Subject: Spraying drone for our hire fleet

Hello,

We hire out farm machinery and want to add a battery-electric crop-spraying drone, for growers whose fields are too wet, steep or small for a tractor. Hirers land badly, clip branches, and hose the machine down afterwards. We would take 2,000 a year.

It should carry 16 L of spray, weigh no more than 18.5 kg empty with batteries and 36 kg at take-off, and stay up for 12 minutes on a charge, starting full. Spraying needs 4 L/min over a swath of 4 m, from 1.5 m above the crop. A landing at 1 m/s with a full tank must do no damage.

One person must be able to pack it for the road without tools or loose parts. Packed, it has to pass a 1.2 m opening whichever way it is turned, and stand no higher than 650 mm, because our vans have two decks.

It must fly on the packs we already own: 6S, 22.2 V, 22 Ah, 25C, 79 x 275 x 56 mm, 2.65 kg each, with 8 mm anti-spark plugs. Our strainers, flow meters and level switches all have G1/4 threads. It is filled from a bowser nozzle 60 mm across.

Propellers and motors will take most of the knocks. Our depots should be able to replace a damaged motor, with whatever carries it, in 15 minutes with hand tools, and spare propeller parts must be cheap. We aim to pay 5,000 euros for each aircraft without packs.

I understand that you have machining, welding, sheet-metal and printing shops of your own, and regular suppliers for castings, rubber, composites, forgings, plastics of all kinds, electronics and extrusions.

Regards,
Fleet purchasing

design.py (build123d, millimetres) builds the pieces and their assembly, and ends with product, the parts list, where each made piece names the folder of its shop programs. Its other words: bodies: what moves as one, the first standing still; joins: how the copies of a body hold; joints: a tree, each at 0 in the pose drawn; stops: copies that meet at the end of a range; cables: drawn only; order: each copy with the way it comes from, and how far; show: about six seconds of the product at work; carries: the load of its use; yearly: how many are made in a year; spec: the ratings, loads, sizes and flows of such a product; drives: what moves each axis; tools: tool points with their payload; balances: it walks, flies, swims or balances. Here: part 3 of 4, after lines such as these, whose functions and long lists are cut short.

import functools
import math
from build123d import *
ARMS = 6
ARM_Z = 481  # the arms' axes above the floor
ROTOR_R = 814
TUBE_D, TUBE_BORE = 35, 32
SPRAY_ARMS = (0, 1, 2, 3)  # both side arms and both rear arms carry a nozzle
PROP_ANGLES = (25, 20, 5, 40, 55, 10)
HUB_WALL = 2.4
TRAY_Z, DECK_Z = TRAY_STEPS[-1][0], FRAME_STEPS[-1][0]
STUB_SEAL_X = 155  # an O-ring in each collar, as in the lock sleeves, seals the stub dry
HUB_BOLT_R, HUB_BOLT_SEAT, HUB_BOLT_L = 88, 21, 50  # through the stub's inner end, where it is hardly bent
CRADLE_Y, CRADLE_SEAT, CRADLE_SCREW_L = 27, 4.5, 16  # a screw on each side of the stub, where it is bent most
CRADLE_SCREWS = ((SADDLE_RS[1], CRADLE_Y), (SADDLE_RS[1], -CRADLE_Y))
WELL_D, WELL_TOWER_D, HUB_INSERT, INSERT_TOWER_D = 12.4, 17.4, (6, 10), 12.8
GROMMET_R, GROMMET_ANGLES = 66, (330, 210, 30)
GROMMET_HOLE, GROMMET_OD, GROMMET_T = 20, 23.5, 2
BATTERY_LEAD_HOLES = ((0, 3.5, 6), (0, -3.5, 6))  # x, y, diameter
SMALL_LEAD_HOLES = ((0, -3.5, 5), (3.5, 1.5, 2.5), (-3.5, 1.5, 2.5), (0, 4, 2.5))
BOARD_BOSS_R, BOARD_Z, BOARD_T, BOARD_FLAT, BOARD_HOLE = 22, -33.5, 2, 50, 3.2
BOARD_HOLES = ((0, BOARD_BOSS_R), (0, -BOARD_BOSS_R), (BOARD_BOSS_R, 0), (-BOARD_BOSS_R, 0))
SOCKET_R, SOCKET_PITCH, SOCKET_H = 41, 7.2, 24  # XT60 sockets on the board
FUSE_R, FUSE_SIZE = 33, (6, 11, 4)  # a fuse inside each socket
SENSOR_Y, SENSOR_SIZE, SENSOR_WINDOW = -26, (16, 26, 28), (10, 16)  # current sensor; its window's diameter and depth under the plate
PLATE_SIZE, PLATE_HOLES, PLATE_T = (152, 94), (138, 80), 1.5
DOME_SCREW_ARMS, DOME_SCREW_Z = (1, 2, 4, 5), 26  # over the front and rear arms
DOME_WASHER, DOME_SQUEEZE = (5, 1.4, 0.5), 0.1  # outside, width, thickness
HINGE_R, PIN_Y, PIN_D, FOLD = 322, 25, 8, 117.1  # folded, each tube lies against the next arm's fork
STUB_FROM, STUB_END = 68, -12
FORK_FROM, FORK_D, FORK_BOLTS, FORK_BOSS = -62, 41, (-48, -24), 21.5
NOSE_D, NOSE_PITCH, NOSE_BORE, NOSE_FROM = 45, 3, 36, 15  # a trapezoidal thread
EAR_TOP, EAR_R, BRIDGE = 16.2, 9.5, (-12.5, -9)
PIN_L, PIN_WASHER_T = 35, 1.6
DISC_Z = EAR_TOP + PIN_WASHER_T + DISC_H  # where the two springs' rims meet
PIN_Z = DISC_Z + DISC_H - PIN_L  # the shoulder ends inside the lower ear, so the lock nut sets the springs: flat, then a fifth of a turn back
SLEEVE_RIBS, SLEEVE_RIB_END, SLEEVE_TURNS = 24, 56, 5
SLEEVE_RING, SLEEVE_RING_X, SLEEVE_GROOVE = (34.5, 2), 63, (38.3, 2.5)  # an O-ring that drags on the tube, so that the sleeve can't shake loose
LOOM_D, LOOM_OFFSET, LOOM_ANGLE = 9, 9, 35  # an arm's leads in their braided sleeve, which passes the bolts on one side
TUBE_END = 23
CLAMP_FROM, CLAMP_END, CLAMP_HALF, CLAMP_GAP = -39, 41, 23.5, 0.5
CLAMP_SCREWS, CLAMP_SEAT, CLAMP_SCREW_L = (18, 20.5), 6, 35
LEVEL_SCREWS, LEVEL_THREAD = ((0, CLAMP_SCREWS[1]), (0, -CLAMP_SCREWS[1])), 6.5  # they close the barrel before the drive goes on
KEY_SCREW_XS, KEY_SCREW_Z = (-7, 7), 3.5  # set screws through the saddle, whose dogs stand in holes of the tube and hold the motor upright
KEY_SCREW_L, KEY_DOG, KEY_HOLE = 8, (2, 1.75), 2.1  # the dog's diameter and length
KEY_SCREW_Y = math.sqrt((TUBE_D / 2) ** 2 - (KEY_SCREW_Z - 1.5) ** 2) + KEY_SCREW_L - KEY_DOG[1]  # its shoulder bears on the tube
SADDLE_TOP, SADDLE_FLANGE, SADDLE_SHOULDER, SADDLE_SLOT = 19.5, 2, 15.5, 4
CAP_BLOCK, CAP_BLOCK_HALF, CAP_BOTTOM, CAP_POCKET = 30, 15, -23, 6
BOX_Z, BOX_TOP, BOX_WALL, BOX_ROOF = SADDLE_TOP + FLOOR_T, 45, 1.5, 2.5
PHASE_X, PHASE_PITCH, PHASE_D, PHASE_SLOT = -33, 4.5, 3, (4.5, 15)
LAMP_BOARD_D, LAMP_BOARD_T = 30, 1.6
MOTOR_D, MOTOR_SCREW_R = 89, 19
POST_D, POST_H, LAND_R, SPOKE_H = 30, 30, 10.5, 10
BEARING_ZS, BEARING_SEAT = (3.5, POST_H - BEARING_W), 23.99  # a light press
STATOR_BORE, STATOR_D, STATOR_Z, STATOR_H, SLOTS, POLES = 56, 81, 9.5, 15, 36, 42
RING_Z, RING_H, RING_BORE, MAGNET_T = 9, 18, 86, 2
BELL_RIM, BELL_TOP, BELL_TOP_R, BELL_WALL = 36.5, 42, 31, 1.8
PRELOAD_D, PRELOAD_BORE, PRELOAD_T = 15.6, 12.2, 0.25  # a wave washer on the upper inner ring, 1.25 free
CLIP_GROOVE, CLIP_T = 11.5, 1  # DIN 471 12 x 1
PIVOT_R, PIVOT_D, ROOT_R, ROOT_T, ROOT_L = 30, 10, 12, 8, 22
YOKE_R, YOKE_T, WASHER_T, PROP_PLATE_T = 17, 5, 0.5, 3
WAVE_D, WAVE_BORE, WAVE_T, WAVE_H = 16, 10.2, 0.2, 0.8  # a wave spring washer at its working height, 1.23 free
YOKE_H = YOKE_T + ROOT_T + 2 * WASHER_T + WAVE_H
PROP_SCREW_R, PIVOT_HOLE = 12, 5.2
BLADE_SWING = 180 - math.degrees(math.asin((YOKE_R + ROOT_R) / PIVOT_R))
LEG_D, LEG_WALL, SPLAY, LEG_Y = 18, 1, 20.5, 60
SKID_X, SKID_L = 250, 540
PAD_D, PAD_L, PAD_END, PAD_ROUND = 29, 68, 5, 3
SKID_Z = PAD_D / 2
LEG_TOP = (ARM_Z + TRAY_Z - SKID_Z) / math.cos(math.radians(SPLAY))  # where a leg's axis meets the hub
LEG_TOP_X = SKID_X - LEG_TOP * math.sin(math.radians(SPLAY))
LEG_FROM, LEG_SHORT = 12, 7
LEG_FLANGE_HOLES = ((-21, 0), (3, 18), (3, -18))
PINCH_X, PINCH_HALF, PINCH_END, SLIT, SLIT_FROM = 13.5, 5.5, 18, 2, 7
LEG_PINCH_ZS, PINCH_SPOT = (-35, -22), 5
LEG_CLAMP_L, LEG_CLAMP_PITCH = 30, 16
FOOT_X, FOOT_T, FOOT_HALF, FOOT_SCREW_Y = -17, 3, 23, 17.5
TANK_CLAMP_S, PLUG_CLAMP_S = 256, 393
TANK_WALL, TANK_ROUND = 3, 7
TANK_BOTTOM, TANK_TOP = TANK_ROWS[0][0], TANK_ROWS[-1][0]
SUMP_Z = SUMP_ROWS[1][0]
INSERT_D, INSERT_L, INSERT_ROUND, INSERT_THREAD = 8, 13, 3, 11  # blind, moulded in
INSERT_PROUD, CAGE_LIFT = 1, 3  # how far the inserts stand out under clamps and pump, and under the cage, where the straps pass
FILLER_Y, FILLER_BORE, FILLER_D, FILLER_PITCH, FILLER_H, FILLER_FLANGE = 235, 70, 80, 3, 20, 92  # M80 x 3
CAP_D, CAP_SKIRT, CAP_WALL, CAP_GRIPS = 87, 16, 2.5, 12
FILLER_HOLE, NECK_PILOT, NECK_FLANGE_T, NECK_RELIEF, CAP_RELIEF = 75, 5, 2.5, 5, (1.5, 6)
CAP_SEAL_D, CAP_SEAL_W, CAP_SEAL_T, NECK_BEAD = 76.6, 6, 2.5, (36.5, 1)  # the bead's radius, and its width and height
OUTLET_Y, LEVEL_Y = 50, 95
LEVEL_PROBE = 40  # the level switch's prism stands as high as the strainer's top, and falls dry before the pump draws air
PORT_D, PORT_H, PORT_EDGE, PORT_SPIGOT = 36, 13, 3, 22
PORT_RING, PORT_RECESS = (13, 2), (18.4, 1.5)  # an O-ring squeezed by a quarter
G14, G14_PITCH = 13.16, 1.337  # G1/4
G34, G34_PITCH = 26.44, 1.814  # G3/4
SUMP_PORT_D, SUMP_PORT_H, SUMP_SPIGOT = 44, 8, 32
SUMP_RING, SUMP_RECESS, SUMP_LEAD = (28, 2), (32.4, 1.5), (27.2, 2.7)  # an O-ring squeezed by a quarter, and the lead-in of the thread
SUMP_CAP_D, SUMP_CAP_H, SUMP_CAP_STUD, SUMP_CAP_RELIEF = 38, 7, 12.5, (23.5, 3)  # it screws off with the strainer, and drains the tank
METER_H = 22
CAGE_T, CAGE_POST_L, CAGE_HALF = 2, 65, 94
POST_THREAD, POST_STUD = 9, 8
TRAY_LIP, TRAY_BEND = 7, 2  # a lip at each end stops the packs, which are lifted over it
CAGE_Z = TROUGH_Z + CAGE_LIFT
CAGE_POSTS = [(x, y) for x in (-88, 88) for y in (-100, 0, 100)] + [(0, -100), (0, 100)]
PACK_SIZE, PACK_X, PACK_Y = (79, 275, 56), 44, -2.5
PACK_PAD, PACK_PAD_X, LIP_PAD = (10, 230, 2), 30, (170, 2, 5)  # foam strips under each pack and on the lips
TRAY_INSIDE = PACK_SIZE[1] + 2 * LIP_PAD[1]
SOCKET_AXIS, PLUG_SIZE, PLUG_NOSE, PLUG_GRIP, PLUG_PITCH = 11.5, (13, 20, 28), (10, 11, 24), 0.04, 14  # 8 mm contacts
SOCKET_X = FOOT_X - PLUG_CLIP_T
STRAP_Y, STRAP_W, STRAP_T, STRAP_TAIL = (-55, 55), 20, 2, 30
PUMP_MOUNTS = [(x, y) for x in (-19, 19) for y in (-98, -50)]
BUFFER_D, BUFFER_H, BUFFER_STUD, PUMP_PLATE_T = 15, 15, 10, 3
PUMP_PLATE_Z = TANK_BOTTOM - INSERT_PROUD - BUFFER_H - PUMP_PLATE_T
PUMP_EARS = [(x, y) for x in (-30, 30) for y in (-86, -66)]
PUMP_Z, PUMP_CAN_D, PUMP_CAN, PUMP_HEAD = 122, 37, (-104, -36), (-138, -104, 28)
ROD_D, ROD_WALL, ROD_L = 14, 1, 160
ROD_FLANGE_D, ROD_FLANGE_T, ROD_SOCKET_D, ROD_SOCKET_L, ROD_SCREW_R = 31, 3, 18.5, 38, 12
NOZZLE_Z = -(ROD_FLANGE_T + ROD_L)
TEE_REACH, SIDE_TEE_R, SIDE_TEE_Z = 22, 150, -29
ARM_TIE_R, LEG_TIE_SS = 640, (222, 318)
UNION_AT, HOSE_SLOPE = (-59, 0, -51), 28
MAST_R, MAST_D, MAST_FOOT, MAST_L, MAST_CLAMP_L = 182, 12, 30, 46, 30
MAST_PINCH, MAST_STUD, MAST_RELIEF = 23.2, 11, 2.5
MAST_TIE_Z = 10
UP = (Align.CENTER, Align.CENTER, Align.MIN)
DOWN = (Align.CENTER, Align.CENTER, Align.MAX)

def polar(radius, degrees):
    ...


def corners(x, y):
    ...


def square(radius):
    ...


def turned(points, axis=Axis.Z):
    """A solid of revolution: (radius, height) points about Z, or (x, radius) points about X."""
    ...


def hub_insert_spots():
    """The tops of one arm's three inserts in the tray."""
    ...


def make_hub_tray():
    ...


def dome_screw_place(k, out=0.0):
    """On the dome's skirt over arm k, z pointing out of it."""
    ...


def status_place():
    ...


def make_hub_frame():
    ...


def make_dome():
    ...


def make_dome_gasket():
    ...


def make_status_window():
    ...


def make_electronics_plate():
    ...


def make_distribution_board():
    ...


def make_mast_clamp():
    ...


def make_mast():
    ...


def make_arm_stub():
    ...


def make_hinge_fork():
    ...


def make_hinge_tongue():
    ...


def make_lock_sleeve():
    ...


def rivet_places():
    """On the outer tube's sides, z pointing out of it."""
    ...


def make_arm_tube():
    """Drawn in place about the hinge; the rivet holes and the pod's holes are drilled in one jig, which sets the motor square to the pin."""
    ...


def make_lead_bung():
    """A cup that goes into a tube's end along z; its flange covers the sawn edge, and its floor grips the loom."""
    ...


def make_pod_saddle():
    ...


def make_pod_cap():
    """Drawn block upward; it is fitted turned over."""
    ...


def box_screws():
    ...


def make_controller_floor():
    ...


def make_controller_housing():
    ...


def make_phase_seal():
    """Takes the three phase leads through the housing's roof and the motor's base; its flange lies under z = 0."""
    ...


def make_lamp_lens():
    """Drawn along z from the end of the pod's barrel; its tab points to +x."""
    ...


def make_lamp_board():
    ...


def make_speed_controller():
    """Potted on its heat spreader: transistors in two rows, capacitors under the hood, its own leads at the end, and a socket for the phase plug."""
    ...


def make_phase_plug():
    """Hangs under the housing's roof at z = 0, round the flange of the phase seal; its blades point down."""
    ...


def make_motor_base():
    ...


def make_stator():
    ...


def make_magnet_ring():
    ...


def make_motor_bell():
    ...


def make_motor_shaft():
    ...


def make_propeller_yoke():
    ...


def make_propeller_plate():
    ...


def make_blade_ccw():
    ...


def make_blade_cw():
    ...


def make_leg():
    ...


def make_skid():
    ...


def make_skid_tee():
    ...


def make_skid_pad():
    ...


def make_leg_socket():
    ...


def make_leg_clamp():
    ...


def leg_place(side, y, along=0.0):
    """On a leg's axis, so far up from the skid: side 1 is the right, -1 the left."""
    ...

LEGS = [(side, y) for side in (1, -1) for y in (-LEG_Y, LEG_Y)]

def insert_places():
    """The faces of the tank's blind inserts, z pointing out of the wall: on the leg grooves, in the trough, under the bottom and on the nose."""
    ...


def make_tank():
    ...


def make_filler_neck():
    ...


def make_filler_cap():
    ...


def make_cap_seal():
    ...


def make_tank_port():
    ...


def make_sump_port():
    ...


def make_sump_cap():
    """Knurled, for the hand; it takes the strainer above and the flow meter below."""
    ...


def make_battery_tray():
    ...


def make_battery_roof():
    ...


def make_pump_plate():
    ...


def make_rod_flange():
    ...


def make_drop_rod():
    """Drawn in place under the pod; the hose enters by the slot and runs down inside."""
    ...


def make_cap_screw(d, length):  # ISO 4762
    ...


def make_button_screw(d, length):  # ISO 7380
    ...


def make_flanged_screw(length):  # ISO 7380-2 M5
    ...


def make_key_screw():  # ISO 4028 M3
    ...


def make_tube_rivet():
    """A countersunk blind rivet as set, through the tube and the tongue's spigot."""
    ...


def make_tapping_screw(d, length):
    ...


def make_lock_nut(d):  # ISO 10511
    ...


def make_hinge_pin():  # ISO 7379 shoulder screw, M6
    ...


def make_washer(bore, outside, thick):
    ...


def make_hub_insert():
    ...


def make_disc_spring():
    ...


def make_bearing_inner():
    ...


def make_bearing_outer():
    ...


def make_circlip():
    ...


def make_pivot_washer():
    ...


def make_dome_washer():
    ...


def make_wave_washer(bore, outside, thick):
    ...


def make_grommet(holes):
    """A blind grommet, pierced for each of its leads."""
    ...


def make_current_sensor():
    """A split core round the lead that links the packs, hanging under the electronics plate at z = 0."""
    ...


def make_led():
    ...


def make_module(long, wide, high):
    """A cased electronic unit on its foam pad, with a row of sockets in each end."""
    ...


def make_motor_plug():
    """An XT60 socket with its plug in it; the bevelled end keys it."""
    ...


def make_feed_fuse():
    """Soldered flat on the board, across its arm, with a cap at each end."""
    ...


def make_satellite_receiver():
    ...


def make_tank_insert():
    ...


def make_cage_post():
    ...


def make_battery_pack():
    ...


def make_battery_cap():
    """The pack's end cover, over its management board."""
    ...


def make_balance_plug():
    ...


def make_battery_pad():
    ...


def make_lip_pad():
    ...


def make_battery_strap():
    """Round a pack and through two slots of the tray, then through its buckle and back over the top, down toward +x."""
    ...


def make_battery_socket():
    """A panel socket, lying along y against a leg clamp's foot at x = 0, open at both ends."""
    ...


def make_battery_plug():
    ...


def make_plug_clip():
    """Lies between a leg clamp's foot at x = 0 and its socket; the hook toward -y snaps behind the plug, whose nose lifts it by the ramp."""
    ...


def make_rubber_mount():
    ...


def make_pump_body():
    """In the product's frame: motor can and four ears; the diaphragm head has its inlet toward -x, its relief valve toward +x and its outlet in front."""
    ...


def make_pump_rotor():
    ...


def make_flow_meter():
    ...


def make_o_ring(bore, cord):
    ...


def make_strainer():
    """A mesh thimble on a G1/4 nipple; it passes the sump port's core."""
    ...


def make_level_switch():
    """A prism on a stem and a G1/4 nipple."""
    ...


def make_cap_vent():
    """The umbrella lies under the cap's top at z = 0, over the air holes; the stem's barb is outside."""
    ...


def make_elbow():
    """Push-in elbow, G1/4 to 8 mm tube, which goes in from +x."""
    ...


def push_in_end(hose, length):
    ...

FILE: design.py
def make_hose_tee(run):
    """Push-in tee: the run along x, the branch for 8 mm tube toward +z."""
    with BuildPart() as tee:
        for hose, turn in ((run, 90), (run, -90), (8, 0)):
            add(push_in_end(hose, TEE_REACH), rotation=(0, turn, 0))
        Cylinder(run / 2 + 0.15, 2 * TEE_REACH, rotation=(0, 90, 0), mode=Mode.SUBTRACT)
        Cylinder(4.1, TEE_REACH, align=UP, mode=Mode.SUBTRACT)
    return tee.part


def make_hose_union():
    with BuildPart() as union:
        for turn in (90, -90):
            add(push_in_end(6, 17), rotation=(0, turn, 0))
        Cylinder(3.1, 34, rotation=(0, 90, 0), mode=Mode.SUBTRACT)
    return union.part


def make_nozzle_body():
    """Clamps on the rod's end at z = 0; its anti-drip valve points to -x."""
    with BuildPart() as body:
        add(turned([(0, -30), (8, -30), (8, -2), (9, 0), (9, 16), (ROD_D / 2, 16), (ROD_D / 2, 0), (3.1, 0), (3.1, -12), (0, -12)]))
        with Locations((10.5, 0, 10)):
            Box(6, 9, 7)
        with Locations(Location((0, 0, -13), (0, -90, 0))):
            add(turned([(0, 4), (9, 4), (12.5, 8), (13, 9), (13, 19), (11, 21), (7, 22), (6.5, 30), (0, 30)]))
        Cylinder(2, 31, align=DOWN, mode=Mode.SUBTRACT)
    return body.part


def make_nozzle_cap():
    with BuildPart() as cap:
        add(turned([(8, 0), (11, 0), (12, -2), (12, -15), (9, -20), (4, -20), (4, -4), (8, -4)]))
        with Locations((0, 0, -11)):
            with PolarLocations(12.5, 2, start_angle=90):
                Box(6, 4, 13)
    return cap.part


def make_nozzle_tip():
    with BuildPart() as tip:
        add(turned([(2, 0), (4, 0), (4, -19), (2.5, -21), (0.6, -21), (0.6, -18), (2, -16)]))
        with Locations((0, 0, -21)):
            Box(10, 1.2, 3, mode=Mode.SUBTRACT)  # the slot that spreads the fan along the arm
    return tip.part


def make_cable_tie(d, lead):
    """Drawn round a tube of diameter d along x, and a lead under it."""
    below = (d + lead) / 2
    with BuildPart() as tie:
        for grow, mode in ((1.1, Mode.ADD), (0, Mode.SUBTRACT)):
            big, small = d / 2 + grow, lead / 2 + grow
            angle = math.degrees(math.asin((big - small) / below))
            (y0, z0), (y1, z1) = polar(big, -angle), polar(small, -angle)
            with BuildSketch(Plane.YZ):
                Circle(big)
                Polygon((y0, z0), (-y0, z0), (-y1, z1 - below), (y1, z1 - below), align=None)
                with Locations((0, -below)):
                    Circle(small)
            extrude(amount=1.8, both=True, mode=mode)
        with Locations((0, d / 2 + 2.4, 0)):
            Box(6, 4, 6)
    return tie.part


# ---------------------------------------------------------------- places

EVERY_ARM = range(ARMS)
OVER = Rot(180, 0, 0)
HUB = Pos(0, 0, ARM_Z)
ARM = [HUB * Rot(0, 0, 60 * k) for k in EVERY_ARM]
HINGE = [arm * Pos(HINGE_R, 0, 0) for arm in ARM]
POD = [arm * Pos(ROTOR_R, 0, 0) for arm in ARM]
LENS = [pod * Pos(CLAMP_END, 0, 0) * Rot(0, 90, 0) for pod in POD]
MOTOR = [pod * Pos(0, 0, BOX_TOP) for pod in POD]
ROTOR = [MOTOR[k] * Rot(0, 0, PROP_ANGLES[k] - 60 * k) for k in EVERY_ARM]
PROP = [rotor * Pos(0, 0, BELL_TOP) for rotor in ROTOR]
PIVOTS = [[prop * Rot(0, 0, turn) * Pos(PIVOT_R, 0, 0) for turn in (0, 180)] for prop in PROP]
ROD = [POD[k] * Pos(0, 0, CAP_BOTTOM) for k in SPRAY_ARMS]
UNION = [POD[k] * Pos(UNION_AT) * Rot(0, HOSE_SLOPE, 0) for k in SPRAY_ARMS]
BUNGS = [pod * Plane((TUBE_END, 0, 0), x_dir=(0, 0, -1), z_dir=(-1, 0, 0)).location for pod in POD] + [arm * Pos(STUB_FROM, 0, 0) * Rot(LOOM_ANGLE, 0, 0) * Plane.YZ.location for arm in ARM]
GROMMETS = [HUB * Rot(0, 0, angle) * Pos(GROMMET_R, 0, 0) for angle in GROMMET_ANGLES[:2]] + [HUB * Pos(*polar(GROMMET_R, GROMMET_ANGLES[2]), 0)]
MAST_CLAMP = ARM[0] * Pos(MAST_R, 0, 0) * Plane.YZ.location
MAST = ARM[0] * Pos(MAST_R, 0, MAST_FOOT)
DECK = HUB * Pos(0, 0, DECK_Z + PLATE_T)
LEG_CLAMPS = [leg_place(side, y, TANK_CLAMP_S) for side, y in LEGS] + [leg_place(side, -LEG_Y, PLUG_CLAMP_S) for side in (1, -1)]
PACKS = [Pos(side * PACK_X, PACK_Y, CAGE_Z + CAGE_T + PACK_PAD[2]) for side in (1, -1)]
PACK_FRONT = -PACK_SIZE[1] / 2
NECK = Pos(0, FILLER_Y, TANK_TOP)
CAP = NECK * Pos(0, 0, FILLER_H + 0.8 * CAP_SEAL_T)
SUMP, LEVEL_PORT = (Pos(0, y, SUMP_Z) for y in (OUTLET_Y, LEVEL_Y))
SUMP_CAP = SUMP * Pos(0, 0, -SUMP_PORT_H)
METER, LEVEL = SUMP_CAP * Pos(0, 0, -SUMP_CAP_H), LEVEL_PORT * Pos(0, 0, -PORT_H)
TANK_ELBOW = METER * Pos(0, 0, -METER_H) * Rot(0, 180, 0)
PUMP_ELBOW = Location(Plane((-14, PUMP_HEAD[0], PUMP_Z - 1.5), x_dir=(1, 0, 0), z_dir=(0, -1, 0)))
PUMP_INLET = Location((-PUMP_HEAD[2] - 10, sum(PUMP_HEAD[:2]) / 2, PUMP_Z), (0, -90, 0))
MAIN_TEE = Pos(116, -95, 157) * Rot(0, -20, 0) * Rot(125, 0, 0)
SIDE_TEES = [HUB * Rot(0, 0, turn) * Pos(SIDE_TEE_R, 0, SIDE_TEE_Z) * Rot(0, 0, 90) * OVER for turn in (30, 150)]

if __name__ == "__main__":
    hub_bolt, cradle_screw, hub_insert = make_flanged_screw(HUB_BOLT_L), make_flanged_screw(CRADLE_SCREW_L), make_hub_insert()
    fork_bolt, fork_nut, pin_nut, rivet, key_screw = make_cap_screw(4, 50), make_lock_nut(4), make_lock_nut(6), make_tube_rivet(), make_key_screw()
    pin_washer, nut_washer, disc_spring = make_washer(8.4, 16, PIN_WASHER_T), make_washer(6.4, 18, PIN_WASHER_T), make_disc_spring()
    sleeve_ring, bung, phase_plug, preload_washer = make_o_ring(*SLEEVE_RING), make_lead_bung(), make_phase_plug(), make_wave_washer(PRELOAD_BORE, PRELOAD_D, PRELOAD_T)
    m3x8, m3x10, m3x12, clamp_screw, m4x25 = make_cap_screw(3, 8), make_cap_screw(3, 10), make_cap_screw(3, 12), make_cap_screw(3, CLAMP_SCREW_L), make_cap_screw(4, 25)
    m4x8, m4x10, m4x12, m5x12 = make_button_screw(4, 8), make_button_screw(4, 10), make_button_screw(4, 12), make_button_screw(5, 12)
    m3x6, tapping, dome_screw = make_button_screw(3, 6), make_tapping_screw(2.9, 9.5), make_tapping_screw(2.2, 9.5)
    stub, fork, tongue, sleeve, pin, arm_tube = make_arm_stub(), make_hinge_fork(), make_hinge_tongue(), make_lock_sleeve(), make_hinge_pin(), make_arm_tube()
    saddle, pod_cap, floor, housing, controller = make_pod_saddle(), make_pod_cap(), make_controller_floor(), make_controller_housing(), make_speed_controller()

    lens, lamp_board, motor_plug, grommet, phase_seal = make_lamp_lens(), make_lamp_board(), make_motor_plug(), make_grommet(BATTERY_LEAD_HOLES), make_phase_seal()
    base, stator, ring, bell, shaft = make_motor_base(), make_stator(), make_magnet_ring(), make_motor_bell(), make_motor_shaft()
    inner, outer, circlip, washer, wave_washer = make_bearing_inner(), make_bearing_outer(), make_circlip(), make_pivot_washer(), make_wave_washer(WAVE_BORE, WAVE_D, WAVE_T)
    yoke, prop_plate, blade_ccw, blade_cw = make_propeller_yoke(), make_propeller_plate(), make_blade_ccw(), make_blade_cw()
    leg_socket, leg, skid, tee, pad, leg_clamp = make_leg_socket(), make_leg(), make_skid(), make_skid_tee(), make_skid_pad(), make_leg_clamp()
    insert, post, pack, pack_cap, balance, strap = make_tank_insert(), make_cage_post(), make_battery_pack(), make_battery_cap(), make_balance_plug(), make_battery_strap()
    battery_socket, battery_plug, mount, elbow, side_tee, union = make_battery_socket(), make_battery_plug(), make_rubber_mount(), make_elbow(), make_hose_tee(6), make_hose_union()
    rod_flange, rod, nozzle, nozzle_cap, tip = make_rod_flange(), make_drop_rod(), make_nozzle_body(), make_nozzle_cap(), make_nozzle_tip()
    arm_tie, lead_tie, hose_tie = make_cable_tie(TUBE_D, 6), make_cable_tie(LEG_D, 5), make_cable_tie(LEG_D, 8)
    port_seal, pack_pad, lip_pad, dome_washer = make_o_ring(*PORT_RING), make_battery_pad(), make_lip_pad(), make_dome_washer()
    feed_fuse, plug_clip = make_feed_fuse(), make_plug_clip()
    blade_z = YOKE_T + WASHER_T + ROOT_T / 2

    assembly = Compound(children=[
        HUB * make_hub_tray(),  # Hub tray-1
        HUB * make_hub_frame(),  # Hub frame-1
        *[arm * Pos(HUB_BOLT_R, 0, HUB_BOLT_SEAT) * hub_bolt for arm in ARM],  # Hub bolt
        *[arm * Pos(x, y, CRADLE_SEAT) * cradle_screw for arm in ARM for x, y in CRADLE_SCREWS],  # Cradle screw
        *[arm * Pos(spot) * hub_insert for arm in ARM for spot in hub_insert_spots()],  # Hub insert
        *[place * Pos(0, 0, TRAY_Z + GROMMET_T) * grommet for place in GROMMETS[:2]],  # Grommet
        GROMMETS[2] * Pos(0, 0, TRAY_Z + GROMMET_T) * make_grommet(SMALL_LEAD_HOLES),  # Signal grommet-1
        HUB * Pos(0, 0, BOARD_Z) * make_distribution_board(),  # Distribution board-1
        *[HUB * Pos(x, y, BOARD_Z + BOARD_T) * tapping for x, y in BOARD_HOLES],  # Board screw
        *[arm * Pos(SOCKET_R, 0, BOARD_Z + BOARD_T) * motor_plug for arm in ARM],  # Motor plug
        *[arm * Pos(FUSE_R, 0, BOARD_Z + BOARD_T) * feed_fuse for arm in ARM],  # Feed fuse
        HUB * Pos(0, 0, DECK_Z) * make_electronics_plate(),  # Electronics plate-1
        *[DECK * Pos(x / 2, y / 2, 0) * tapping for x, y in corners(*PLATE_HOLES)],  # Plate screw
        DECK * make_module(72, 48, 17),  # Flight controller-1
        DECK * Pos(52, 0, 0) * make_module(54, 34, 14),  # Power module-1
        DECK * Pos(-52, 0, 0) * make_module(46, 30, 13),  # Radio receiver-1
        HUB * Pos(0, SENSOR_Y, DECK_Z) * make_current_sensor(),  # Current sensor-1
        HUB * status_place() * make_status_window(),  # Status window-1
        HUB * status_place() * Pos(0, 0, -9) * make_led(),  # Status lamp-1
        HUB * Pos(0, 0, DECK_Z) * make_dome_gasket(),  # Dome gasket-1
        HUB * make_dome(),  # Dome-1
        *[HUB * dome_screw_place(k, -DOME_SQUEEZE) * dome_washer for k in DOME_SCREW_ARMS],  # Dome washer
        *[HUB * dome_screw_place(k, DOME_WASHER[2] - DOME_SQUEEZE) * dome_screw for k in DOME_SCREW_ARMS],  # Dome screw
        MAST_CLAMP * make_mast_clamp(),  # Mast clamp-1
        MAST_CLAMP * Pos(PINCH_HALF, -MAST_PINCH, 0) * Rot(0, 90, 0) * m3x10,  # Mast clamp screw-1
        MAST * make_mast(),  # Mast-1
        MAST * Pos(0, 0, MAST_L) * make_satellite_receiver(),  # Satellite receiver-1
        MAST * Pos(0, 0, MAST_TIE_Z) * Rot(0, 90, 0) * make_cable_tie(MAST_D, 2.5),  # Mast tie-1
        *[arm * stub for arm in ARM],  # Arm stub
        *[arm * Pos(STUB_SEAL_X, 0, 0) * Rot(0, 90, 0) * sleeve_ring for arm in ARM],  # Stub seal
        *[hinge * fork for hinge in HINGE],  # Hinge fork
        *[hinge * Pos(x, FORK_BOSS, 0) * Rot(-90, 0, 0) * fork_bolt for hinge in HINGE for x in FORK_BOLTS],  # Fork bolt
        *[hinge * Pos(x, -FORK_BOSS, 0) * Rot(90, 0, 0) * fork_nut for hinge in HINGE for x in FORK_BOLTS],  # Fork nut
        *[hinge * Pos(0, PIN_Y, PIN_Z) * pin for hinge in HINGE],  # Hinge pin
        *[hinge * Pos(0, PIN_Y, EAR_TOP) * pin_washer for hinge in HINGE],  # Pin washer
        *[hinge * Pos(0, PIN_Y, DISC_Z) * Rot(turn, 0, 0) * disc_spring for hinge in HINGE for turn in (180, 0)],  # Disc spring
        *[hinge * Pos(0, PIN_Y, -EAR_TOP) * OVER * nut_washer for hinge in HINGE],  # Nut washer
        *[hinge * Pos(0, PIN_Y, -EAR_TOP - PIN_WASHER_T) * OVER * pin_nut for hinge in HINGE],  # Pin nut
        *[hinge * tongue for hinge in HINGE],  # Hinge tongue
        *[hinge * sleeve for hinge in HINGE],  # Lock sleeve
        *[hinge * Pos(SLEEVE_RING_X, 0, 0) * Rot(0, 90, 0) * sleeve_ring for hinge in HINGE],  # Sleeve ring
        *[hinge * arm_tube for hinge in HINGE],  # Arm tube
        *[hinge * place * rivet for hinge in HINGE for place in rivet_places()],  # Tube rivet
        *[place * bung for place in BUNGS],  # Lead bung
        *[pod * saddle for pod in POD],  # Pod saddle
        *[pod * OVER * pod_cap for pod in POD],  # Pod cap
        *[pod * Pos(x, y, -CLAMP_SEAT) * OVER * clamp_screw for pod in POD for x, y in corners(*CLAMP_SCREWS)],  # Clamp screw
        *[pod * Pos(x, y, -CLAMP_SEAT) * OVER * m3x12 for pod in POD for x, y in LEVEL_SCREWS],  # Barrel screw
        *[pod * Pos(x, way * KEY_SCREW_Y, KEY_SCREW_Z) * Rot(-90 * way, 0, 0) * key_screw for pod in POD for way in (1, -1) for x in KEY_SCREW_XS],  # Key screw
        *[pod * Pos(0, 0, SADDLE_TOP) * floor for pod in POD],  # Controller floor
        *[pod * Pos(x, y, SADDLE_TOP) * OVER * m3x8 for pod in POD for x, y in box_screws()[4:]],  # Floor screw
        *[pod * housing for pod in POD],  # Controller housing
        *[pod * Pos(0, 0, BOX_Z) * controller for pod in POD],  # Speed controller
        *[motor * Pos(PHASE_X, 0, -BOX_ROOF) * phase_seal for motor in MOTOR],  # Phase seal
        *[motor * Pos(PHASE_X, 0, -BOX_ROOF) * phase_plug for motor in MOTOR],  # Phase plug
        *[place * lens for place in LENS],  # Lamp lens
        *[place * Pos(0, 0, -LAMP_BOARD_T) * lamp_board for place in LENS],  # Lamp board
        *[motor * base for motor in MOTOR],  # Motor base
        *[motor * Pos(x, y, -BOX_ROOF) * OVER * m4x10 for motor in MOTOR for x, y in square(MOTOR_SCREW_R)],  # Motor screw
        *[motor * Pos(0, 0, STATOR_Z) * stator for motor in MOTOR],  # Stator
        *[motor * Pos(0, 0, z) * outer for motor in MOTOR for z in BEARING_ZS],  # Bearing outer ring
        *[rotor * Pos(0, 0, z) * inner for rotor in ROTOR for z in BEARING_ZS],  # Bearing inner ring
        *[rotor * Pos(0, 0, RING_Z) * ring for rotor in ROTOR],  # Magnet ring
        *[rotor * bell for rotor in ROTOR],  # Motor bell
        *[rotor * shaft for rotor in ROTOR],  # Motor shaft
        *[rotor * Pos(0, 0, POST_H) * preload_washer for rotor in ROTOR],  # Preload washer
        *[rotor * Pos(0, 0, BEARING_ZS[0] - CLIP_T) * circlip for rotor in ROTOR],  # Circlip
        *[prop * yoke for prop in PROP],  # Propeller yoke
        *[prop * Pos(0, 0, YOKE_H) * prop_plate for prop in PROP],  # Propeller plate
        *[prop * Pos(x, y, YOKE_H + PROP_PLATE_T) * m4x25 for prop in PROP for x, y in square(PROP_SCREW_R)],  # Propeller screw
        *[pivot * Pos(0, 0, YOKE_H + PROP_PLATE_T) * m5x12 for pair in PIVOTS for pivot in pair],  # Pivot screw
        *[pivot * Pos(0, 0, YOKE_T) * washer for pair in PIVOTS for pivot in pair],  # Glide washer
        *[pivot * Pos(0, 0, YOKE_H - WAVE_H - WASHER_T) * washer for pair in PIVOTS for pivot in pair],  # Friction washer
        *[pivot * Pos(0, 0, YOKE_H - WAVE_H) * wave_washer for pair in PIVOTS for pivot in pair],  # Wave washer
        *[pivot * Pos(0, 0, blade_z) * blade_ccw for pair in PIVOTS[0::2] for pivot in pair],  # Blade CCW
        *[pivot * Pos(0, 0, blade_z) * blade_cw for pair in PIVOTS[1::2] for pivot in pair],  # Blade CW
        *[leg_place(side, y, LEG_TOP) * leg_socket for side, y in LEGS],  # Leg socket
        *[HUB * Pos(side * (LEG_TOP_X + dx), y + dy, TRAY_Z + HUB_WALL + 1.6) * m4x10 for side, y in LEGS for dx, dy in LEG_FLANGE_HOLES],  # Socket screw
        *[leg_place(side, y, LEG_TOP + z) * Pos(PINCH_X, -PINCH_SPOT, 0) * Rot(90, 0, 0) * m3x10 for side, y in LEGS for z in LEG_PINCH_ZS],  # Socket pinch screw
        *[leg_place(side, y, LEG_FROM) * leg for side, y in LEGS],  # Leg
        *[leg_place(side, y) * tee for side, y in LEGS],  # Skid tee
        *[Pos(side * SKID_X, SKID_L / 2, SKID_Z) * Rot(90, 0, 0) * skid for side in (1, -1)],  # Skid
        *[Pos(side * SKID_X, end * (SKID_L / 2 + PAD_END), SKID_Z) * Rot(90 * end, 0, 0) * pad for side in (1, -1) for end in (-1, 1)],  # Skid pad
        *[place * leg_clamp for place in LEG_CLAMPS],  # Leg clamp
        *[place * Pos(PINCH_X, -PINCH_HALF, way * LEG_CLAMP_PITCH / 2) * Rot(90, 0, 0) * m3x10 for place in LEG_CLAMPS for way in (1, -1)],  # Pinch screw
        *[place * Pos(FOOT_X + FOOT_T, way * FOOT_SCREW_Y, 0) * Rot(0, 90, 0) * m4x12 for place in LEG_CLAMPS[:4] for way in (1, -1)],  # Tank screw
        *[place * Pos(FOOT_X + FOOT_T, way * FOOT_SCREW_Y, 0) * Rot(0, 90, 0) * m4x8 for place in LEG_CLAMPS[4:] for way in (1, -1)],  # Battery socket screw
        *[place * Pos(SOCKET_X, 0, 0) * battery_socket for place in LEG_CLAMPS[4:]],  # Battery socket
        *[place * Pos(FOOT_X, 0, 0) * Rot(90 - 90 * side, 0, 0) * plug_clip for place, side in zip(LEG_CLAMPS[4:], (1, -1))],  # Plug clip
        *[place * Pos(SOCKET_X - SOCKET_AXIS, -side * FOOT_HALF, 0) * Rot(0, 0, 90 - 90 * side) * battery_plug for place, side in zip(LEG_CLAMPS[4:], (1, -1))],  # Battery plug
        make_tank(),  # Tank-1
        *[place * insert for place in insert_places()],  # Tank insert
        NECK * make_filler_neck(),  # Filler neck-1
        CAP * Pos(0, 0, -CAP_SEAL_T) * make_cap_seal(),  # Cap seal-1
        CAP * make_filler_cap(),  # Filler cap-1
        CAP * make_cap_vent(),  # Cap vent-1
        LEVEL_PORT * make_tank_port(),  # Tank port-1
        SUMP * make_sump_port(),  # Sump port-1
        SUMP_CAP * make_sump_cap(),  # Sump cap-1
        SUMP_CAP * Pos(0, 0, SUMP_RECESS[1] / 2) * make_o_ring(*SUMP_RING),  # Sump seal-1
        *[place * Pos(0, 0, PORT_RECESS[1] / 2) * port_seal for place in (METER, LEVEL)],  # Port seal
        SUMP_CAP * Pos(0, 0, SUMP_CAP_STUD) * make_strainer(),  # Strainer-1
        METER * make_flow_meter(),  # Flow meter-1
        LEVEL * make_level_switch(),  # Level switch-1
        *[place * elbow for place in (TANK_ELBOW, PUMP_ELBOW)],  # Hose elbow
        *[Pos(x, y, TANK_BOTTOM - INSERT_PROUD) * OVER * mount for x, y in PUMP_MOUNTS],  # Rubber mount
        Pos(0, 0, PUMP_PLATE_Z) * make_pump_plate(),  # Pump plate-1
        *[Pos(x, y, PUMP_PLATE_Z) * OVER * fork_nut for x, y in PUMP_MOUNTS],  # Mount nut
        make_pump_body(),  # Pump body-1
        Pos(0, PUMP_CAN[1], PUMP_Z) * Rot(90, 0, 0) * make_pump_rotor(),  # Pump rotor-1
        *[Pos(x, y, PUMP_PLATE_Z - 3) * OVER * m3x6 for x, y in PUMP_EARS],  # Pump screw
        Pos(0, 0, CAGE_Z) * make_battery_tray(),  # Battery tray-1
        *[Pos(x, y, CAGE_Z + CAGE_T) * post for x, y in CAGE_POSTS],  # Cage post
        Pos(0, 0, CAGE_Z + CAGE_T + CAGE_POST_L) * make_battery_roof(),  # Battery roof-1
        *[Pos(x, y, CAGE_Z + 2 * CAGE_T + CAGE_POST_L) * m4x8 for x, y in CAGE_POSTS],  # Roof screw
        *[place * Pos(way * PACK_PAD_X, 0, 0) * pack_pad for place in PACKS for way in (1, -1)],  # Battery pad
        *[Pos(0, PACK_Y + way * (TRAY_INSIDE - LIP_PAD[1]) / 2, CAGE_Z + CAGE_T + TRAY_LIP) * lip_pad for way in (1, -1)],  # Lip pad
        *[place * pack for place in PACKS],  # Battery pack
        *[place * Pos(0, PACK_FRONT, 0) * pack_cap for place in PACKS],  # Battery cover
        *[place * Pos(8, PACK_FRONT, 11) * balance for place in PACKS],  # Balance plug
        *[place * Pos(0, y - PACK_Y, 0) * Rot(0, 0, turn) * strap for place, turn in zip(PACKS, (0, 180)) for y in STRAP_Y],  # Battery strap
        *[place * rod_flange for place in ROD],  # Rod flange
        *[place * Pos(x, y, -ROD_FLANGE_T) * OVER * m3x8 for place in ROD for x, y in square(ROD_SCREW_R)],  # Rod screw
        *[place * rod for place in ROD],  # Drop rod
        *[place * Pos(0, 0, NOZZLE_Z) * nozzle for place in ROD],  # Nozzle body
        *[place * Pos(0, 0, NOZZLE_Z - 26) * nozzle_cap for place in ROD],  # Nozzle cap
        *[place * Pos(0, 0, NOZZLE_Z - 30) * tip for place in ROD],  # Nozzle tip
        MAIN_TEE * make_hose_tee(8),  # Main tee-1
        *[place * side_tee for place in SIDE_TEES],  # Side tee
        *[place * union for place in UNION],  # Hose union
        *[ARM[k] * Pos(ARM_TIE_R, 0, 0) * arm_tie for k in SPRAY_ARMS],  # Arm tie
        *[leg_place(1, -LEG_Y, s) * Rot(0, 0, -90) * Rot(0, -90, 0) * lead_tie for s in LEG_TIE_SS],  # Lead tie
        *[leg_place(side, LEG_Y, s) * Rot(0, 0, -90) * Rot(0, 90, 0) * hose_tie for side in (1, -1) for s in LEG_TIE_SS],  # Hose tie
    ])


# ---------------------------------------------------------------- product

X, Y, Z = Vector(1, 0, 0), Vector(0, 1, 0), Vector(0, 0, 1)
WORLD = Location()


def at(place, point=(0, 0, 0)):
    return [round(v, 3) for v in (place * Pos(point)).position]


def toward(place, way):
    return [round(v, 5) for v in ((place * Pos(way)).position - place.position).normalized()]


def copies(name, count=1, k=0):
    """The names of the k-th set of so many copies."""
    return [f"{name}-{k * count + i + 1}" for i in range(count)]


def one(name, k):
    return f"{name}-{k + 1}"


def blades(k):
    return copies("Blade CW" if k % 2 else "Blade CCW", 2, k // 2)


def made(folder, material, finish, **more):
    return {"folder": folder, "material": material, "finish": finish, **more}


def unit(name, material, finish, grams, **more):
    return {"bought": name, "material": material, "finish": finish, "grams": grams, **more}


def screw(name, finish="stainless steel"):
    return {"bought": name, "finish": finish}


def thread(male, d, pitch, start, end):
    return {"male": male, "d": d, "pitch": pitch, "from": list(start), "to": list(end)}


NYLON, ALLOY, SHEET, CASTING = "PA6-GF30", "aluminium 6061-T6", "aluminium 5052-H32", "aluminium A380"
LEG_ALLOY = "aluminium 7075-T6"
BLACK, ANODISED, SILVER, PALE = "#24262b plastic", "black anodised", "aluminium", "#c9ced2 paint"
OUTRUNNER = "frameless outrunner motor 8115, 36 slots 42 poles, 100 rpm/V, 48 V 2700 W"
PUMP = "brushless motor 48 V 60 W with its driver and diaphragm pump head, 5 L/min, 8 bar"
PACK = "lithium polymer battery 6S 22.2 V 22 Ah 25C, with protection board and thermistor"
NOZZLE = "flat-fan spray nozzle 110-03 with anti-drip valve, bayonet cap and tube clamp"

pieces = {
    "Hub tray": made("hub_tray", NYLON, BLACK),
    "Hub frame": made("hub_frame", NYLON, BLACK),
    "Dome": made("dome", "ASA", "white plastic"),
    "Dome gasket": made("dome_gasket", "foam", "black foam"),
    "Status window": made("status_window", "PC", "#c4c9d0 plastic"),
    "Electronics plate": made("electronics_plate", SHEET, ANODISED),
    "Distribution board": made("distribution_board", "FR4", "black plastic"),
    "Mast clamp": made("mast_clamp", ALLOY, ANODISED),
    "Mast": made("mast", ALLOY, ANODISED, threads=[thread(True, 8, 1.25, (0, 0, -MAST_RELIEF), (0, 0, -MAST_STUD))]),
    "Arm stub": made("arm_stub", ALLOY, ANODISED),
    "Hinge fork": made("hinge_fork", NYLON, BLACK),
    "Hinge tongue": made("hinge_tongue", CASTING, "black paint"),
    "Lock sleeve": made("lock_sleeve", NYLON, BLACK),
    "Lead bung": made("lead_bung", "rubber EPDM", "black rubber"),
    "Pod saddle": made("pod_saddle", ALLOY, SILVER),
    "Pod cap": made("pod_cap", ALLOY, SILVER),
    "Controller floor": made("controller_floor", SHEET, SILVER),
    "Controller housing": made("controller_housing", CASTING, PALE),
    "Phase seal": made("phase_seal", "rubber EPDM", "black rubber"),
    "Lamp lens": made("lamp_lens", "PC", "#8dffb4 plastic"),
    "Lamp board": made("lamp_board", "FR4", "white plastic"),
    "Motor base": made("motor_base", CASTING, PALE),
    "Motor bell": made("motor_bell", ALLOY, SILVER),
    "Motor shaft": made("motor_shaft", "stainless steel 420", "stainless steel"),
    "Propeller yoke": made("propeller_yoke", ALLOY, SILVER),
    "Propeller plate": made("propeller_plate", ALLOY, SILVER),
    "Blade CCW": made("blade_ccw", NYLON, "#3a3d46 plastic"),
    "Blade CW": made("blade_cw", NYLON, "#3a3d46 plastic"),
    "Leg socket": made("leg_socket", CASTING, "black paint"),
    "Leg": made("leg", LEG_ALLOY, ANODISED),
    "Skid": made("skid", LEG_ALLOY, ANODISED),
    "Skid tee": made("skid_tee", NYLON, BLACK),
    "Skid pad": made("skid_pad", "rubber EPDM", "black rubber"),
    "Leg clamp": made("leg_clamp", ALLOY, ANODISED),
    "Tank": made("tank", "HDPE", "white plastic"),
    "Filler neck": made("filler_neck", "HDPE", "white plastic", threads=[thread(True, FILLER_D, FILLER_PITCH, (0, 0, NECK_FLANGE_T + NECK_RELIEF), (0, 0, FILLER_H - NECK_BEAD[1]))]),
    "Filler cap": made("filler_cap", "PP", BLACK, threads=[thread(False, FILLER_D, FILLER_PITCH, (0, 0, -CAP_RELIEF[1]), (0, 0, -CAP_SKIRT))]),
    "Cap seal": made("cap_seal", "rubber EPDM", "black rubber"),
    "Tank port": made("tank_port", "HDPE", "white plastic", threads=[thread(False, G14, G14_PITCH, (0, 0, TANK_WALL), (0, 0, PORT_RECESS[1] - PORT_H))]),
    "Sump port": made("sump_port", "HDPE", "white plastic", threads=[thread(False, G34, G34_PITCH, (0, 0, TANK_WALL), (0, 0, SUMP_LEAD[1] - SUMP_PORT_H))]),
    "Sump cap": made("sump_cap", "acetal (POM)", BLACK, threads=[
        thread(True, G34, G34_PITCH, (0, 0, SUMP_CAP_RELIEF[1]), (0, 0, SUMP_CAP_STUD)), thread(False, G14, G14_PITCH, (0, 0, SUMP_CAP_STUD), (0, 0, PORT_RECESS[1] - SUMP_CAP_H)),
    ]),
    "Battery tray": made("battery_tray", SHEET, ANODISED),
    "Battery roof": made("battery_roof", SHEET, ANODISED),
    "Pump plate": made("pump_plate", SHEET, ANODISED),
    "Rod flange": made("rod_flange", NYLON, BLACK),
    "Drop rod": made("drop_rod", ALLOY, ANODISED),
    "Arm tube": unit("carbon fibre tube 35 x 32, roll wrapped, cut to length and drilled", "carbon fibre", "#2b2e36 plastic", 118),
    "Stator": unit(OUTRUNNER, "electrical steel", "copper", 215),
    "Magnet ring": unit(OUTRUNNER, "steel", "#1b2224 paint", 102),
    "Bearing outer ring": {"bought": "BEARING 6901"},
    "Bearing inner ring": {"bought": "BEARING 6901"},
    "Circlip": unit("shaft circlip DIN 471 12 x 1, groove 11.5 x 1.1", "spring steel", "blackened spring steel", 0.5),
    "Speed controller": unit("brushless speed controller 12S 80 A, potted, with 5 V lamp output", "FR4", "black plastic", 55),
    "Flight controller": unit("agricultural flight controller 5 V 5 W, with inertial sensors and barometer", "aluminium", "black paint", 80),
    "Power module": unit("power module 50 V to 5 V 5 A, fused, with voltage sensing", "aluminium", "black paint", 40),
    "Current sensor": unit("split-core Hall current sensor 400 A, 5 V, with a soldered tap and 10:1 divider for its lead's voltage", "PA6", "black plastic", 20),
    "Radio receiver": unit("radio receiver and data link 2.4 GHz, 5 V 1 W", "ABS", "black plastic", 18),
    "Satellite receiver": unit("satellite receiver with compass, 5 V 0.5 W", "ABS", "white plastic", 32),
    "Status lamp": {"bought": "LED 5"},
    "Motor plug": unit("XT60 board socket with its plug, 60 A", "PA6", "yellow plastic", 7),
    "Feed fuse": unit("surface-mount fuse 125 A, 60 V DC, slow, 11 x 6 x 4", "FR4", "white plastic", 1),
    "Phase plug": unit("three-pole blade plug, blind-mating, 60 A", "PA6", "black plastic", 4),
    "Battery socket": unit("anti-spark panel socket, 8 mm contacts, 180 A, 350 A for 10 s", "PA6", "black plastic", 34, threads=[thread(False, 4, 0.7, (0, y, 0), (-6, y, 0)) for y in (FOOT_SCREW_Y, -FOOT_SCREW_Y)]),
    "Battery plug": unit("anti-spark battery plug, 8 mm contacts, 180 A, 350 A for 10 s", "PA6", "#f2b01e plastic", 18),
    "Plug clip": unit("spring clip bent to drawing from 0.4 stainless spring strip", "stainless spring steel", "stainless steel", 3.5, flexible=True),
    "Battery pack": unit(PACK, "lithium cells", "#17181c plastic", 2610),
    "Battery cover": unit(PACK, "ABS", "#70768a plastic", 36),
    "Balance plug": unit(PACK, "PA6", "white plastic", 4),
    "Battery pad": unit("self-adhesive EPDM foam tape 10 x 2, cut to length", "foam", "black foam", 0.7),
    "Lip pad": unit("self-adhesive EPDM foam tape 5 x 2, cut to length", "foam", "black foam", 0.25),
    "Battery strap": unit("hook-and-loop cinch strap 20 x 400, with buckle", "fabric", "black fabric", 9, flexible=True),
    "Cage post": unit("male-female hexagon standoff M4 x 65 + 8, 7 across flats, aluminium", "aluminium", ANODISED, 7.4, threads=[
        thread(True, 4, 0.7, (0, 0, 0), (0, 0, -POST_STUD)), thread(False, 4, 0.7, (0, 0, CAGE_POST_L), (0, 0, CAGE_POST_L - POST_THREAD)),
    ]),
    "Tank insert": unit("blind mould-in insert M4 x 13 for rotational moulding, knurled and grooved, brass", "brass", "brass", 3.9, threads=[thread(False, 4, 0.7, (0, 0, 0), (0, 0, -INSERT_THREAD))]),
    "Port seal": {"bought": f"ORING {PORT_RING[0]}x{PORT_RING[1]}", "material": "rubber FKM"},
    "Sump seal": {"bought": f"ORING {SUMP_RING[0]}x{SUMP_RING[1]}", "material": "rubber FKM"},
    "Sleeve ring": {"bought": f"ORING {SLEEVE_RING[0]}x{SLEEVE_RING[1]}", "material": "rubber EPDM"},
    "Stub seal": {"bought": f"ORING {SLEEVE_RING[0]}x{SLEEVE_RING[1]}", "material": "rubber EPDM"},
    "Cap vent": unit("umbrella valve 20 mm for a 4 mm hole, opens at 5 mbar", "silicone", "black rubber", 0.5),
    "Strainer": unit("suction strainer G1/4, 22 x 26, 50 mesh", "stainless steel", "stainless steel", 9, threads=[thread(True, G14, G14_PITCH, (0, 0, 0), (0, 0, -5.5))]),
    "Flow meter": unit("turbine flow meter G1/4, 0.2 to 6 L/min, 5 V, with a sealed plug", "acetal", "black plastic", 30, threads=[thread(True, G14, G14_PITCH, (0, 0, 0), (0, 0, 9)), thread(False, G14, G14_PITCH, (0, 0, -METER_H), (0, 0, 9 - METER_H))]),
    "Level switch": unit(f"optical level switch G1/4, 5 V, {LEVEL_PROBE} mm probe", "PP", "black plastic", 9, threads=[thread(True, G14, G14_PITCH, (0, 0, 0), (0, 0, 12))]),
    "Hose elbow": unit("push-in elbow G1/4, 8 mm tube, swivelling, 10 bar", "pbt", "black plastic", 21, threads=[thread(True, G14, G14_PITCH, (0, 0, 0), (0, 0, -7))]),
    "Main tee": unit("push-in tee for 8 mm tube, 10 bar", "pbt", "black plastic", 12),
    "Side tee": unit("push-in reducing tee 8 to 6 mm tube, 10 bar", "pbt", "black plastic", 9),
    "Hose union": unit("push-in union for 6 mm tube, 10 bar", "pbt", "#1c2a44 plastic", 5),
    "Pump body": unit(PUMP, "PA6-GF30", "black plastic", 270, threads=[thread(False, G14, G14_PITCH, at(PUMP_ELBOW), at(PUMP_ELBOW, (0, 0, -9)))]),
    "Pump rotor": unit(PUMP, "steel", "blackened steel", 90),
    "Rubber mount": unit("rubber buffer mount 15 x 15 M4, two studs 10 mm", "rubber", "black rubber", 8.2, threads=[thread(True, 4, 0.7, (0, 0, z), (0, 0, z + way * BUFFER_STUD)) for z, way in ((0, -1), (BUFFER_H, 1))]),
    "Nozzle body": unit(NOZZLE, "PP", "black plastic", 22),
    "Nozzle cap": unit(NOZZLE, "PP", "#12a888 plastic", 6),
    "Nozzle tip": unit(NOZZLE, "acetal", "#14402c plastic", 2),
    "Grommet": unit("blind rubber grommet for a 20 mm hole, 2 mm panel, pierced for two leads", "rubber", "black rubber", 2, flexible=True),
    "Signal grommet": unit("blind rubber grommet for a 20 mm hole, 2 mm panel, pierced for four leads", "rubber", "black rubber", 2, flexible=True),
    "Arm tie": unit("cable tie 3.6 x 200, nylon, 180 N", "pa66", "natural white nylon", 1, flexible=True),
    "Lead tie": unit("cable tie 3.6 x 140, nylon, 180 N", "pa66", "natural white nylon", 0.7, flexible=True),
    "Hose tie": unit("cable tie 3.6 x 140, nylon, 180 N", "pa66", "natural white nylon", 0.7, flexible=True),
    "Mast tie": unit("cable tie 3.6 x 140, nylon, 180 N", "pa66", "natural white nylon", 0.7, flexible=True),

    "Hinge pin": unit(f"shoulder screw {PIN_D} x {PIN_L}, M6, ISO 7379, stainless", "stainless steel", "stainless steel", 21, threads=[thread(True, 6, 1, (0, 0, 0), (0, 0, -11))]),
    "Disc spring": unit("disc spring DIN 2093 A, 16 x 8.2 x 0.9, 1010 N", "stainless spring steel", "stainless steel", 1.05),
    "Pin washer": screw("ISO7089 M8"),
    "Nut washer": unit("large washer ISO7093 M6, 18 x 1.6, stainless", "stainless steel", "stainless steel", 2.8),
    "Tube rivet": unit("blind rivet 3.2 x 8, countersunk, closed end, stainless, grip 3 to 5", "stainless steel", "stainless steel", 0.6, set=True),
    "Preload washer": unit("wave spring washer 12.2 x 15.6 x 0.25, for 12 mm shaft, 30 N", "spring steel", "bright steel", 0.15, flexible=True),
    "Glide washer": unit("nylon shim washer 10.5 x 20 x 0.5", "pa66", "natural white nylon", 0.13),
    "Friction washer": unit("stainless shim washer 10.5 x 20 x 0.5", "stainless steel", "stainless steel", 0.9),
    "Wave washer": unit("wave spring washer 10 x 16 x 0.2, for 10 mm shaft, 30 N", "spring steel", "bright steel", 0.19, flexible=True),
    "Hub bolt": unit(f"flanged button screw ISO 7380-2 M5 x {HUB_BOLT_L}", "stainless steel", "stainless steel", 7.9, threads=[thread(True, 5, 0.8, (0, 0, 0), (0, 0, -HUB_BOLT_L))]),
    "Cradle screw": unit(f"flanged button screw ISO 7380-2 M5 x {CRADLE_SCREW_L}", "stainless steel", "stainless steel", 3.6, threads=[thread(True, 5, 0.8, (0, 0, 0), (0, 0, -CRADLE_SCREW_L))]),
    "Hub insert": {"bought": f"INSERT M5x{HUB_INSERT[1]}"},
    "Pin nut": screw("ISO7040 M6"),
    "Fork bolt": screw("ISO4762 M4x50"),
    "Fork nut": screw("ISO10511 M4"),
    "Board screw": screw("TAPPING 2.9x9.5"),
    "Plate screw": screw("TAPPING 2.9x9.5"),
    "Dome screw": screw("TAPPING 2.2x9.5"),
    "Dome washer": unit("EPDM sealing washer 2.2 x 5 x 0.5", "rubber EPDM", "white rubber", 0.01),
    "Mast clamp screw": screw("ISO4762 M3x10"),
    "Clamp screw": screw(f"ISO4762 M3x{CLAMP_SCREW_L}", "black zinc steel"),
    "Barrel screw": screw("ISO4762 M3x12"),
    "Key screw": unit(f"set screw with dog point ISO 4028 M3 x {KEY_SCREW_L}", "steel", "black zinc steel", 0.3, threads=[thread(True, 3, 0.5, (0, 0, 0), (0, 0, KEY_DOG[1] - KEY_SCREW_L))]),
    "Floor screw": screw("ISO4762 M3x8"),
    "Motor screw": screw("ISO7380 M4x10"),
    "Propeller screw": screw("ISO4762 M4x25"),
    "Pivot screw": screw("ISO7380 M5x12"),
    "Socket screw": screw("ISO7380 M4x10"),
    "Socket pinch screw": screw("ISO4762 M3x10"),
    "Pinch screw": screw("ISO4762 M3x10"),
    "Tank screw": screw("ISO7380 M4x12"),
    "Battery socket screw": screw("ISO7380 M4x8"),
    "Mount nut": screw("ISO10511 M4"),
    "Pump screw": screw("ISO7380 M3x6"),
    "Roof screw": screw("ISO7380 M4x8"),
    "Rod screw": screw("ISO4762 M3x8"),
}
pieces["Mast clamp"]["threads"] = [thread(False, 8, 1.25, (0, MAST_FOOT, 0), (0, TUBE_D / 2, 0))]

ARM_PARTS = {
    "Hinge tongue": 1, "Arm tube": 1, "Pod saddle": 1, "Pod cap": 1, "Clamp screw": 4, "Barrel screw": 2, "Controller floor": 1, "Floor screw": 2, "Controller housing": 1, "Speed controller": 1,
    "Phase seal": 1, "Lamp lens": 1, "Lamp board": 1, "Motor base": 1, "Motor screw": 4, "Stator": 1, "Bearing outer ring": 2, "Tube rivet": 2, "Lead bung": 1, "Key screw": 4, "Phase plug": 1,
}
SPRAY_PARTS = {"Rod flange": 1, "Rod screw": 4, "Drop rod": 1, "Nozzle body": 1, "Nozzle cap": 1, "Nozzle tip": 1, "Hose union": 1, "Arm tie": 1}
ROTOR_PARTS = {
    "Magnet ring": 1, "Motor bell": 1, "Motor shaft": 1, "Circlip": 1, "Bearing inner ring": 2, "Propeller yoke": 1, "Propeller plate": 1, "Propeller screw": 4, "Pivot screw": 2,
    "Glide washer": 2, "Friction washer": 2, "Wave washer": 2, "Preload washer": 1,
}


def of_arm(parts, k):
    return [copy for name, count in parts.items() for copy in copies(name, count, k)]


def stowed(k):
    """Arm k ready to fold: its lock undone, its yoke across the arm, both blades laid along the tube."""
    across = (90 - PROP_ANGLES[k] + 60 * k + 180) % 360 - 180
    return {f"lock {k + 1}": 360 * SLEEVE_TURNS, f"rotor {k + 1}": across, f"blade {k + 1}a": 86, f"blade {k + 1}b": -86}


def before_folding(k):
    """Each arm swings in over its neighbour's place, so the next three go first, each a little less."""
    pose = {}
    for j in EVERY_ARM:
        pose |= stowed(j)
    return pose | {f"fold {(k + step) % ARMS + 1}": angle for step, angle in ((3, 55), (2, 85), (1, 108))}


bodies = {
    "frame": ["Hub tray-1"], "pump rotor": ["Pump rotor-1"], "filler cap": ["Filler cap-1", "Cap seal-1", "Cap vent-1"],
    "sump cap": ["Sump cap-1", "Strainer-1", "Port seal-1", "Flow meter-1", "Hose elbow-1"],  # the hose and the meter's plug are pulled off before it is unscrewed
}
joints = [
    {"name": "pump", "type": "hinge", "on": "frame", "moves": "pump rotor", "at": [0, PUMP_CAN[1], PUMP_Z], "axis": [0, 1, 0]},
    {"name": "filler", "type": "screw", "on": "frame", "moves": "filler cap", "at": at(CAP), "axis": [0, 0, 1], "pitch": FILLER_PITCH, "range": [0, 1800], "comes_out": True},
    {"name": "sump", "type": "screw", "on": "frame", "moves": "sump cap", "at": at(SUMP_CAP), "axis": [0, 0, -1], "pitch": G34_PITCH, "range": [0, 2160], "comes_out": True},
]
drives = [{"joint": "pump", "by": ["Pump body-1", "Pump rotor-1"], "rated": 0.15, "peak": 0.3, "speed": 21000, "brake": False}]
stops, joins = [], []
# Screws in metal threads are set with thread-locking compound; the cradle screws are drawn up to 1.2 N m, 1200 N each, which puts 14 MPa under their flanges
# The hub's lip and its seam out to the stubs' O-rings, each controller floor and each lens are bedded in silicone sealant; the stubs are greased, so that none sticks to them
# Each magnet ring is bonded to its bell, and the two are balanced with epoxy putty before they meet the stator; blades are paired by weight
# The tank is moulded round its inserts, whose grooves and knurl shut them into its wall
for k in EVERY_ARM:
    n = k + 1
    bodies[f"arm {n}"] = of_arm(ARM_PARTS, k) + (of_arm(SPRAY_PARTS, k) if k in SPRAY_ARMS else [])
    bodies[f"sleeve {n}"] = [one("Lock sleeve", k), one("Sleeve ring", k)]
    bodies[f"propeller {n}"] = of_arm(ROTOR_PARTS, k)
    joints += [
        {
            "name": f"fold {n}", "type": "hinge", "on": "frame", "moves": f"arm {n}", "at": at(HINGE[k], (0, PIN_Y, 0)), "axis": [0, 0, 1], "range": [0, FOLD], "after": before_folding(k),
            "holds_by": [one("Hinge fork", k), one("Hinge tongue", k)],
        },
        {
            "name": f"lock {n}", "type": "screw", "on": f"arm {n}", "moves": f"sleeve {n}", "at": at(HINGE[k]), "axis": toward(ARM[k], X), "pitch": NOSE_PITCH, "range": [0, 360 * SLEEVE_TURNS], "comes_out": True,
            "holds_by": [one("Sleeve ring", k), one("Arm tube", k)],
        },
        {"name": f"rotor {n}", "type": "hinge", "on": f"arm {n}", "moves": f"propeller {n}", "at": at(MOTOR[k]), "axis": [0, 0, 1]},
    ]
    drives.append({"joint": f"rotor {n}", "by": [one("Stator", k), one("Magnet ring", k)], "rated": 2.5, "peak": 5, "speed": 23040, "brake": False})
    stops += [
        {"joint": f"fold {n}", "at": 0, "between": [one("Hinge tongue", k), one("Hinge fork", k)]},
        {"joint": f"fold {n}", "at": FOLD, "between": [one("Arm tube", k), one("Hinge fork", n % ARMS)]},
    ]
    for letter, blade, pivot, brake in zip("ab", blades(k), PIVOTS[k], copies("Friction washer", 2, k)):
        bodies[f"blade {n}{letter}"] = [blade]
        joints.append({"name": f"blade {n}{letter}", "type": "hinge", "on": f"propeller {n}", "moves": f"blade {n}{letter}", "at": at(pivot, (0, 0, YOKE_H / 2)), "axis": [0, 0, 1], "range": [-round(BLADE_SWING, 1), round(BLADE_SWING, 1)], "holds_by": [brake, blade]})
        stops += [{"joint": f"blade {n}{letter}", "at": way * round(BLADE_SWING, 1), "between": [blade, one("Propeller yoke", k)]} for way in (1, -1)]
    joins += [[one(a, k), one(b, k), how] for a, b, how in (
        ("Hinge fork", "Arm stub", "glue"), ("Hinge tongue", "Arm tube", "glue"), ("Pod saddle", "Arm tube", "clamp"), ("Pod cap", "Arm tube", "clamp"), ("Lamp lens", "Pod saddle", "glue"),
        ("Lamp board", "Lamp lens", "glue"), ("Speed controller", "Controller floor", "glue"), ("Stator", "Motor base", "glue"), ("Magnet ring", "Motor bell", "glue"), ("Motor shaft", "Motor bell", "press"),
        ("Circlip", "Motor shaft", "snap"), ("Phase seal", "Controller housing", "press"), ("Phase plug", "Controller housing", "glue"), ("Lead bung", "Arm tube", "press"),
    )]
    joins += [[ring, one("Motor base", k), "press"] for ring in copies("Bearing outer ring", 2, k)] + [[ring, one("Motor shaft", k), "glue"] for ring in copies("Bearing inner ring", 2, k)]
    joins += [[rivet, one("Hinge tongue", k), "stake"] for rivet in copies("Tube rivet", 2, k)] + [[insert, "Hub tray-1", "press"] for insert in copies("Hub insert", 3, k)]
    joins += [[shell, one("Arm stub", k), "clamp"] for shell in ("Hub tray-1", "Hub frame-1")] + [[one("Lead bung", ARMS + k), one("Arm stub", k), "press"]]
    joins += [[one(name, k), "Distribution board-1", "solder"] for name in ("Motor plug", "Feed fuse")]
for k in SPRAY_ARMS:
    joins += [[one(a, k), one(b, k), how] for a, b, how in (("Drop rod", "Rod flange", "glue"), ("Nozzle body", "Drop rod", "clamp"), ("Arm tie", "Arm tube", "tie"))]
    joins += [[one("Nozzle cap", k), one(part, k), "press"] for part in ("Nozzle body", "Nozzle tip")]
for k in range(len(LEGS)):
    joins += [[one(a, k), one(b, k), how] for a, b, how in (("Leg socket", "Leg", "clamp"), ("Leg clamp", "Leg", "clamp"), ("Leg", "Skid tee", "glue"))]
    joins += [[one("Skid tee", k), one("Skid", k // 2), "glue"], [one("Skid pad", k), one("Skid", k // 2), "press"], [one("Battery strap", k), one("Battery pack", k // 2), "tie"], [one("Battery strap", k), "Battery tray-1", "tie"]]
    joins += [[one("Battery pad", k), "Battery tray-1", "glue"], [one("Hose tie", k), one("Leg", 1 + 2 * (k // 2)), "tie"]]
for k in range(2):
    joins += [[one("Leg clamp", 4 + k), one("Leg", 2 * k), "clamp"], [one("Battery plug", k), one("Battery socket", k), "press"], [one("Lead tie", k), "Leg-1", "tie"], [one("Lip pad", k), "Battery tray-1", "glue"]]
    joins += [[one(part, k), one("Battery pack", k), "glue"] for part in ("Battery cover", "Balance plug")]
joins += [[grommet, "Hub tray-1", "snap"] for grommet in (*copies("Grommet", 2), "Signal grommet-1")]
joins += [[module, "Electronics plate-1", "glue"] for module in ("Flight controller-1", "Power module-1", "Radio receiver-1", "Current sensor-1")]
joins += [
    ["Status window-1", "Hub frame-1", "glue"], ["Status lamp-1", "Status window-1", "glue"], ["Dome gasket-1", "Hub frame-1", "glue"], ["Mast clamp-1", "Arm stub-1", "clamp"], ["Satellite receiver-1", "Mast-1", "glue"],
    ["Filler neck-1", "Tank-1", "weld"], ["Tank port-1", "Tank-1", "weld"], ["Sump port-1", "Tank-1", "weld"], ["Cap vent-1", "Filler cap-1", "snap"], ["Cap seal-1", "Filler cap-1", "press"], ["Mast tie-1", "Mast-1", "tie"],
]


def put(names, way=None, travel=0, place=WORLD):
    step = {"put": [names] if isinstance(names, str) else names}
    return step if way is None else step | {"from": toward(place, way), "travel": travel}


def group(name, *steps):
    return {"group": name, "steps": list(steps)}


def tied(names):
    return [{"put": [name], "in_place": "tied"} for name in names]
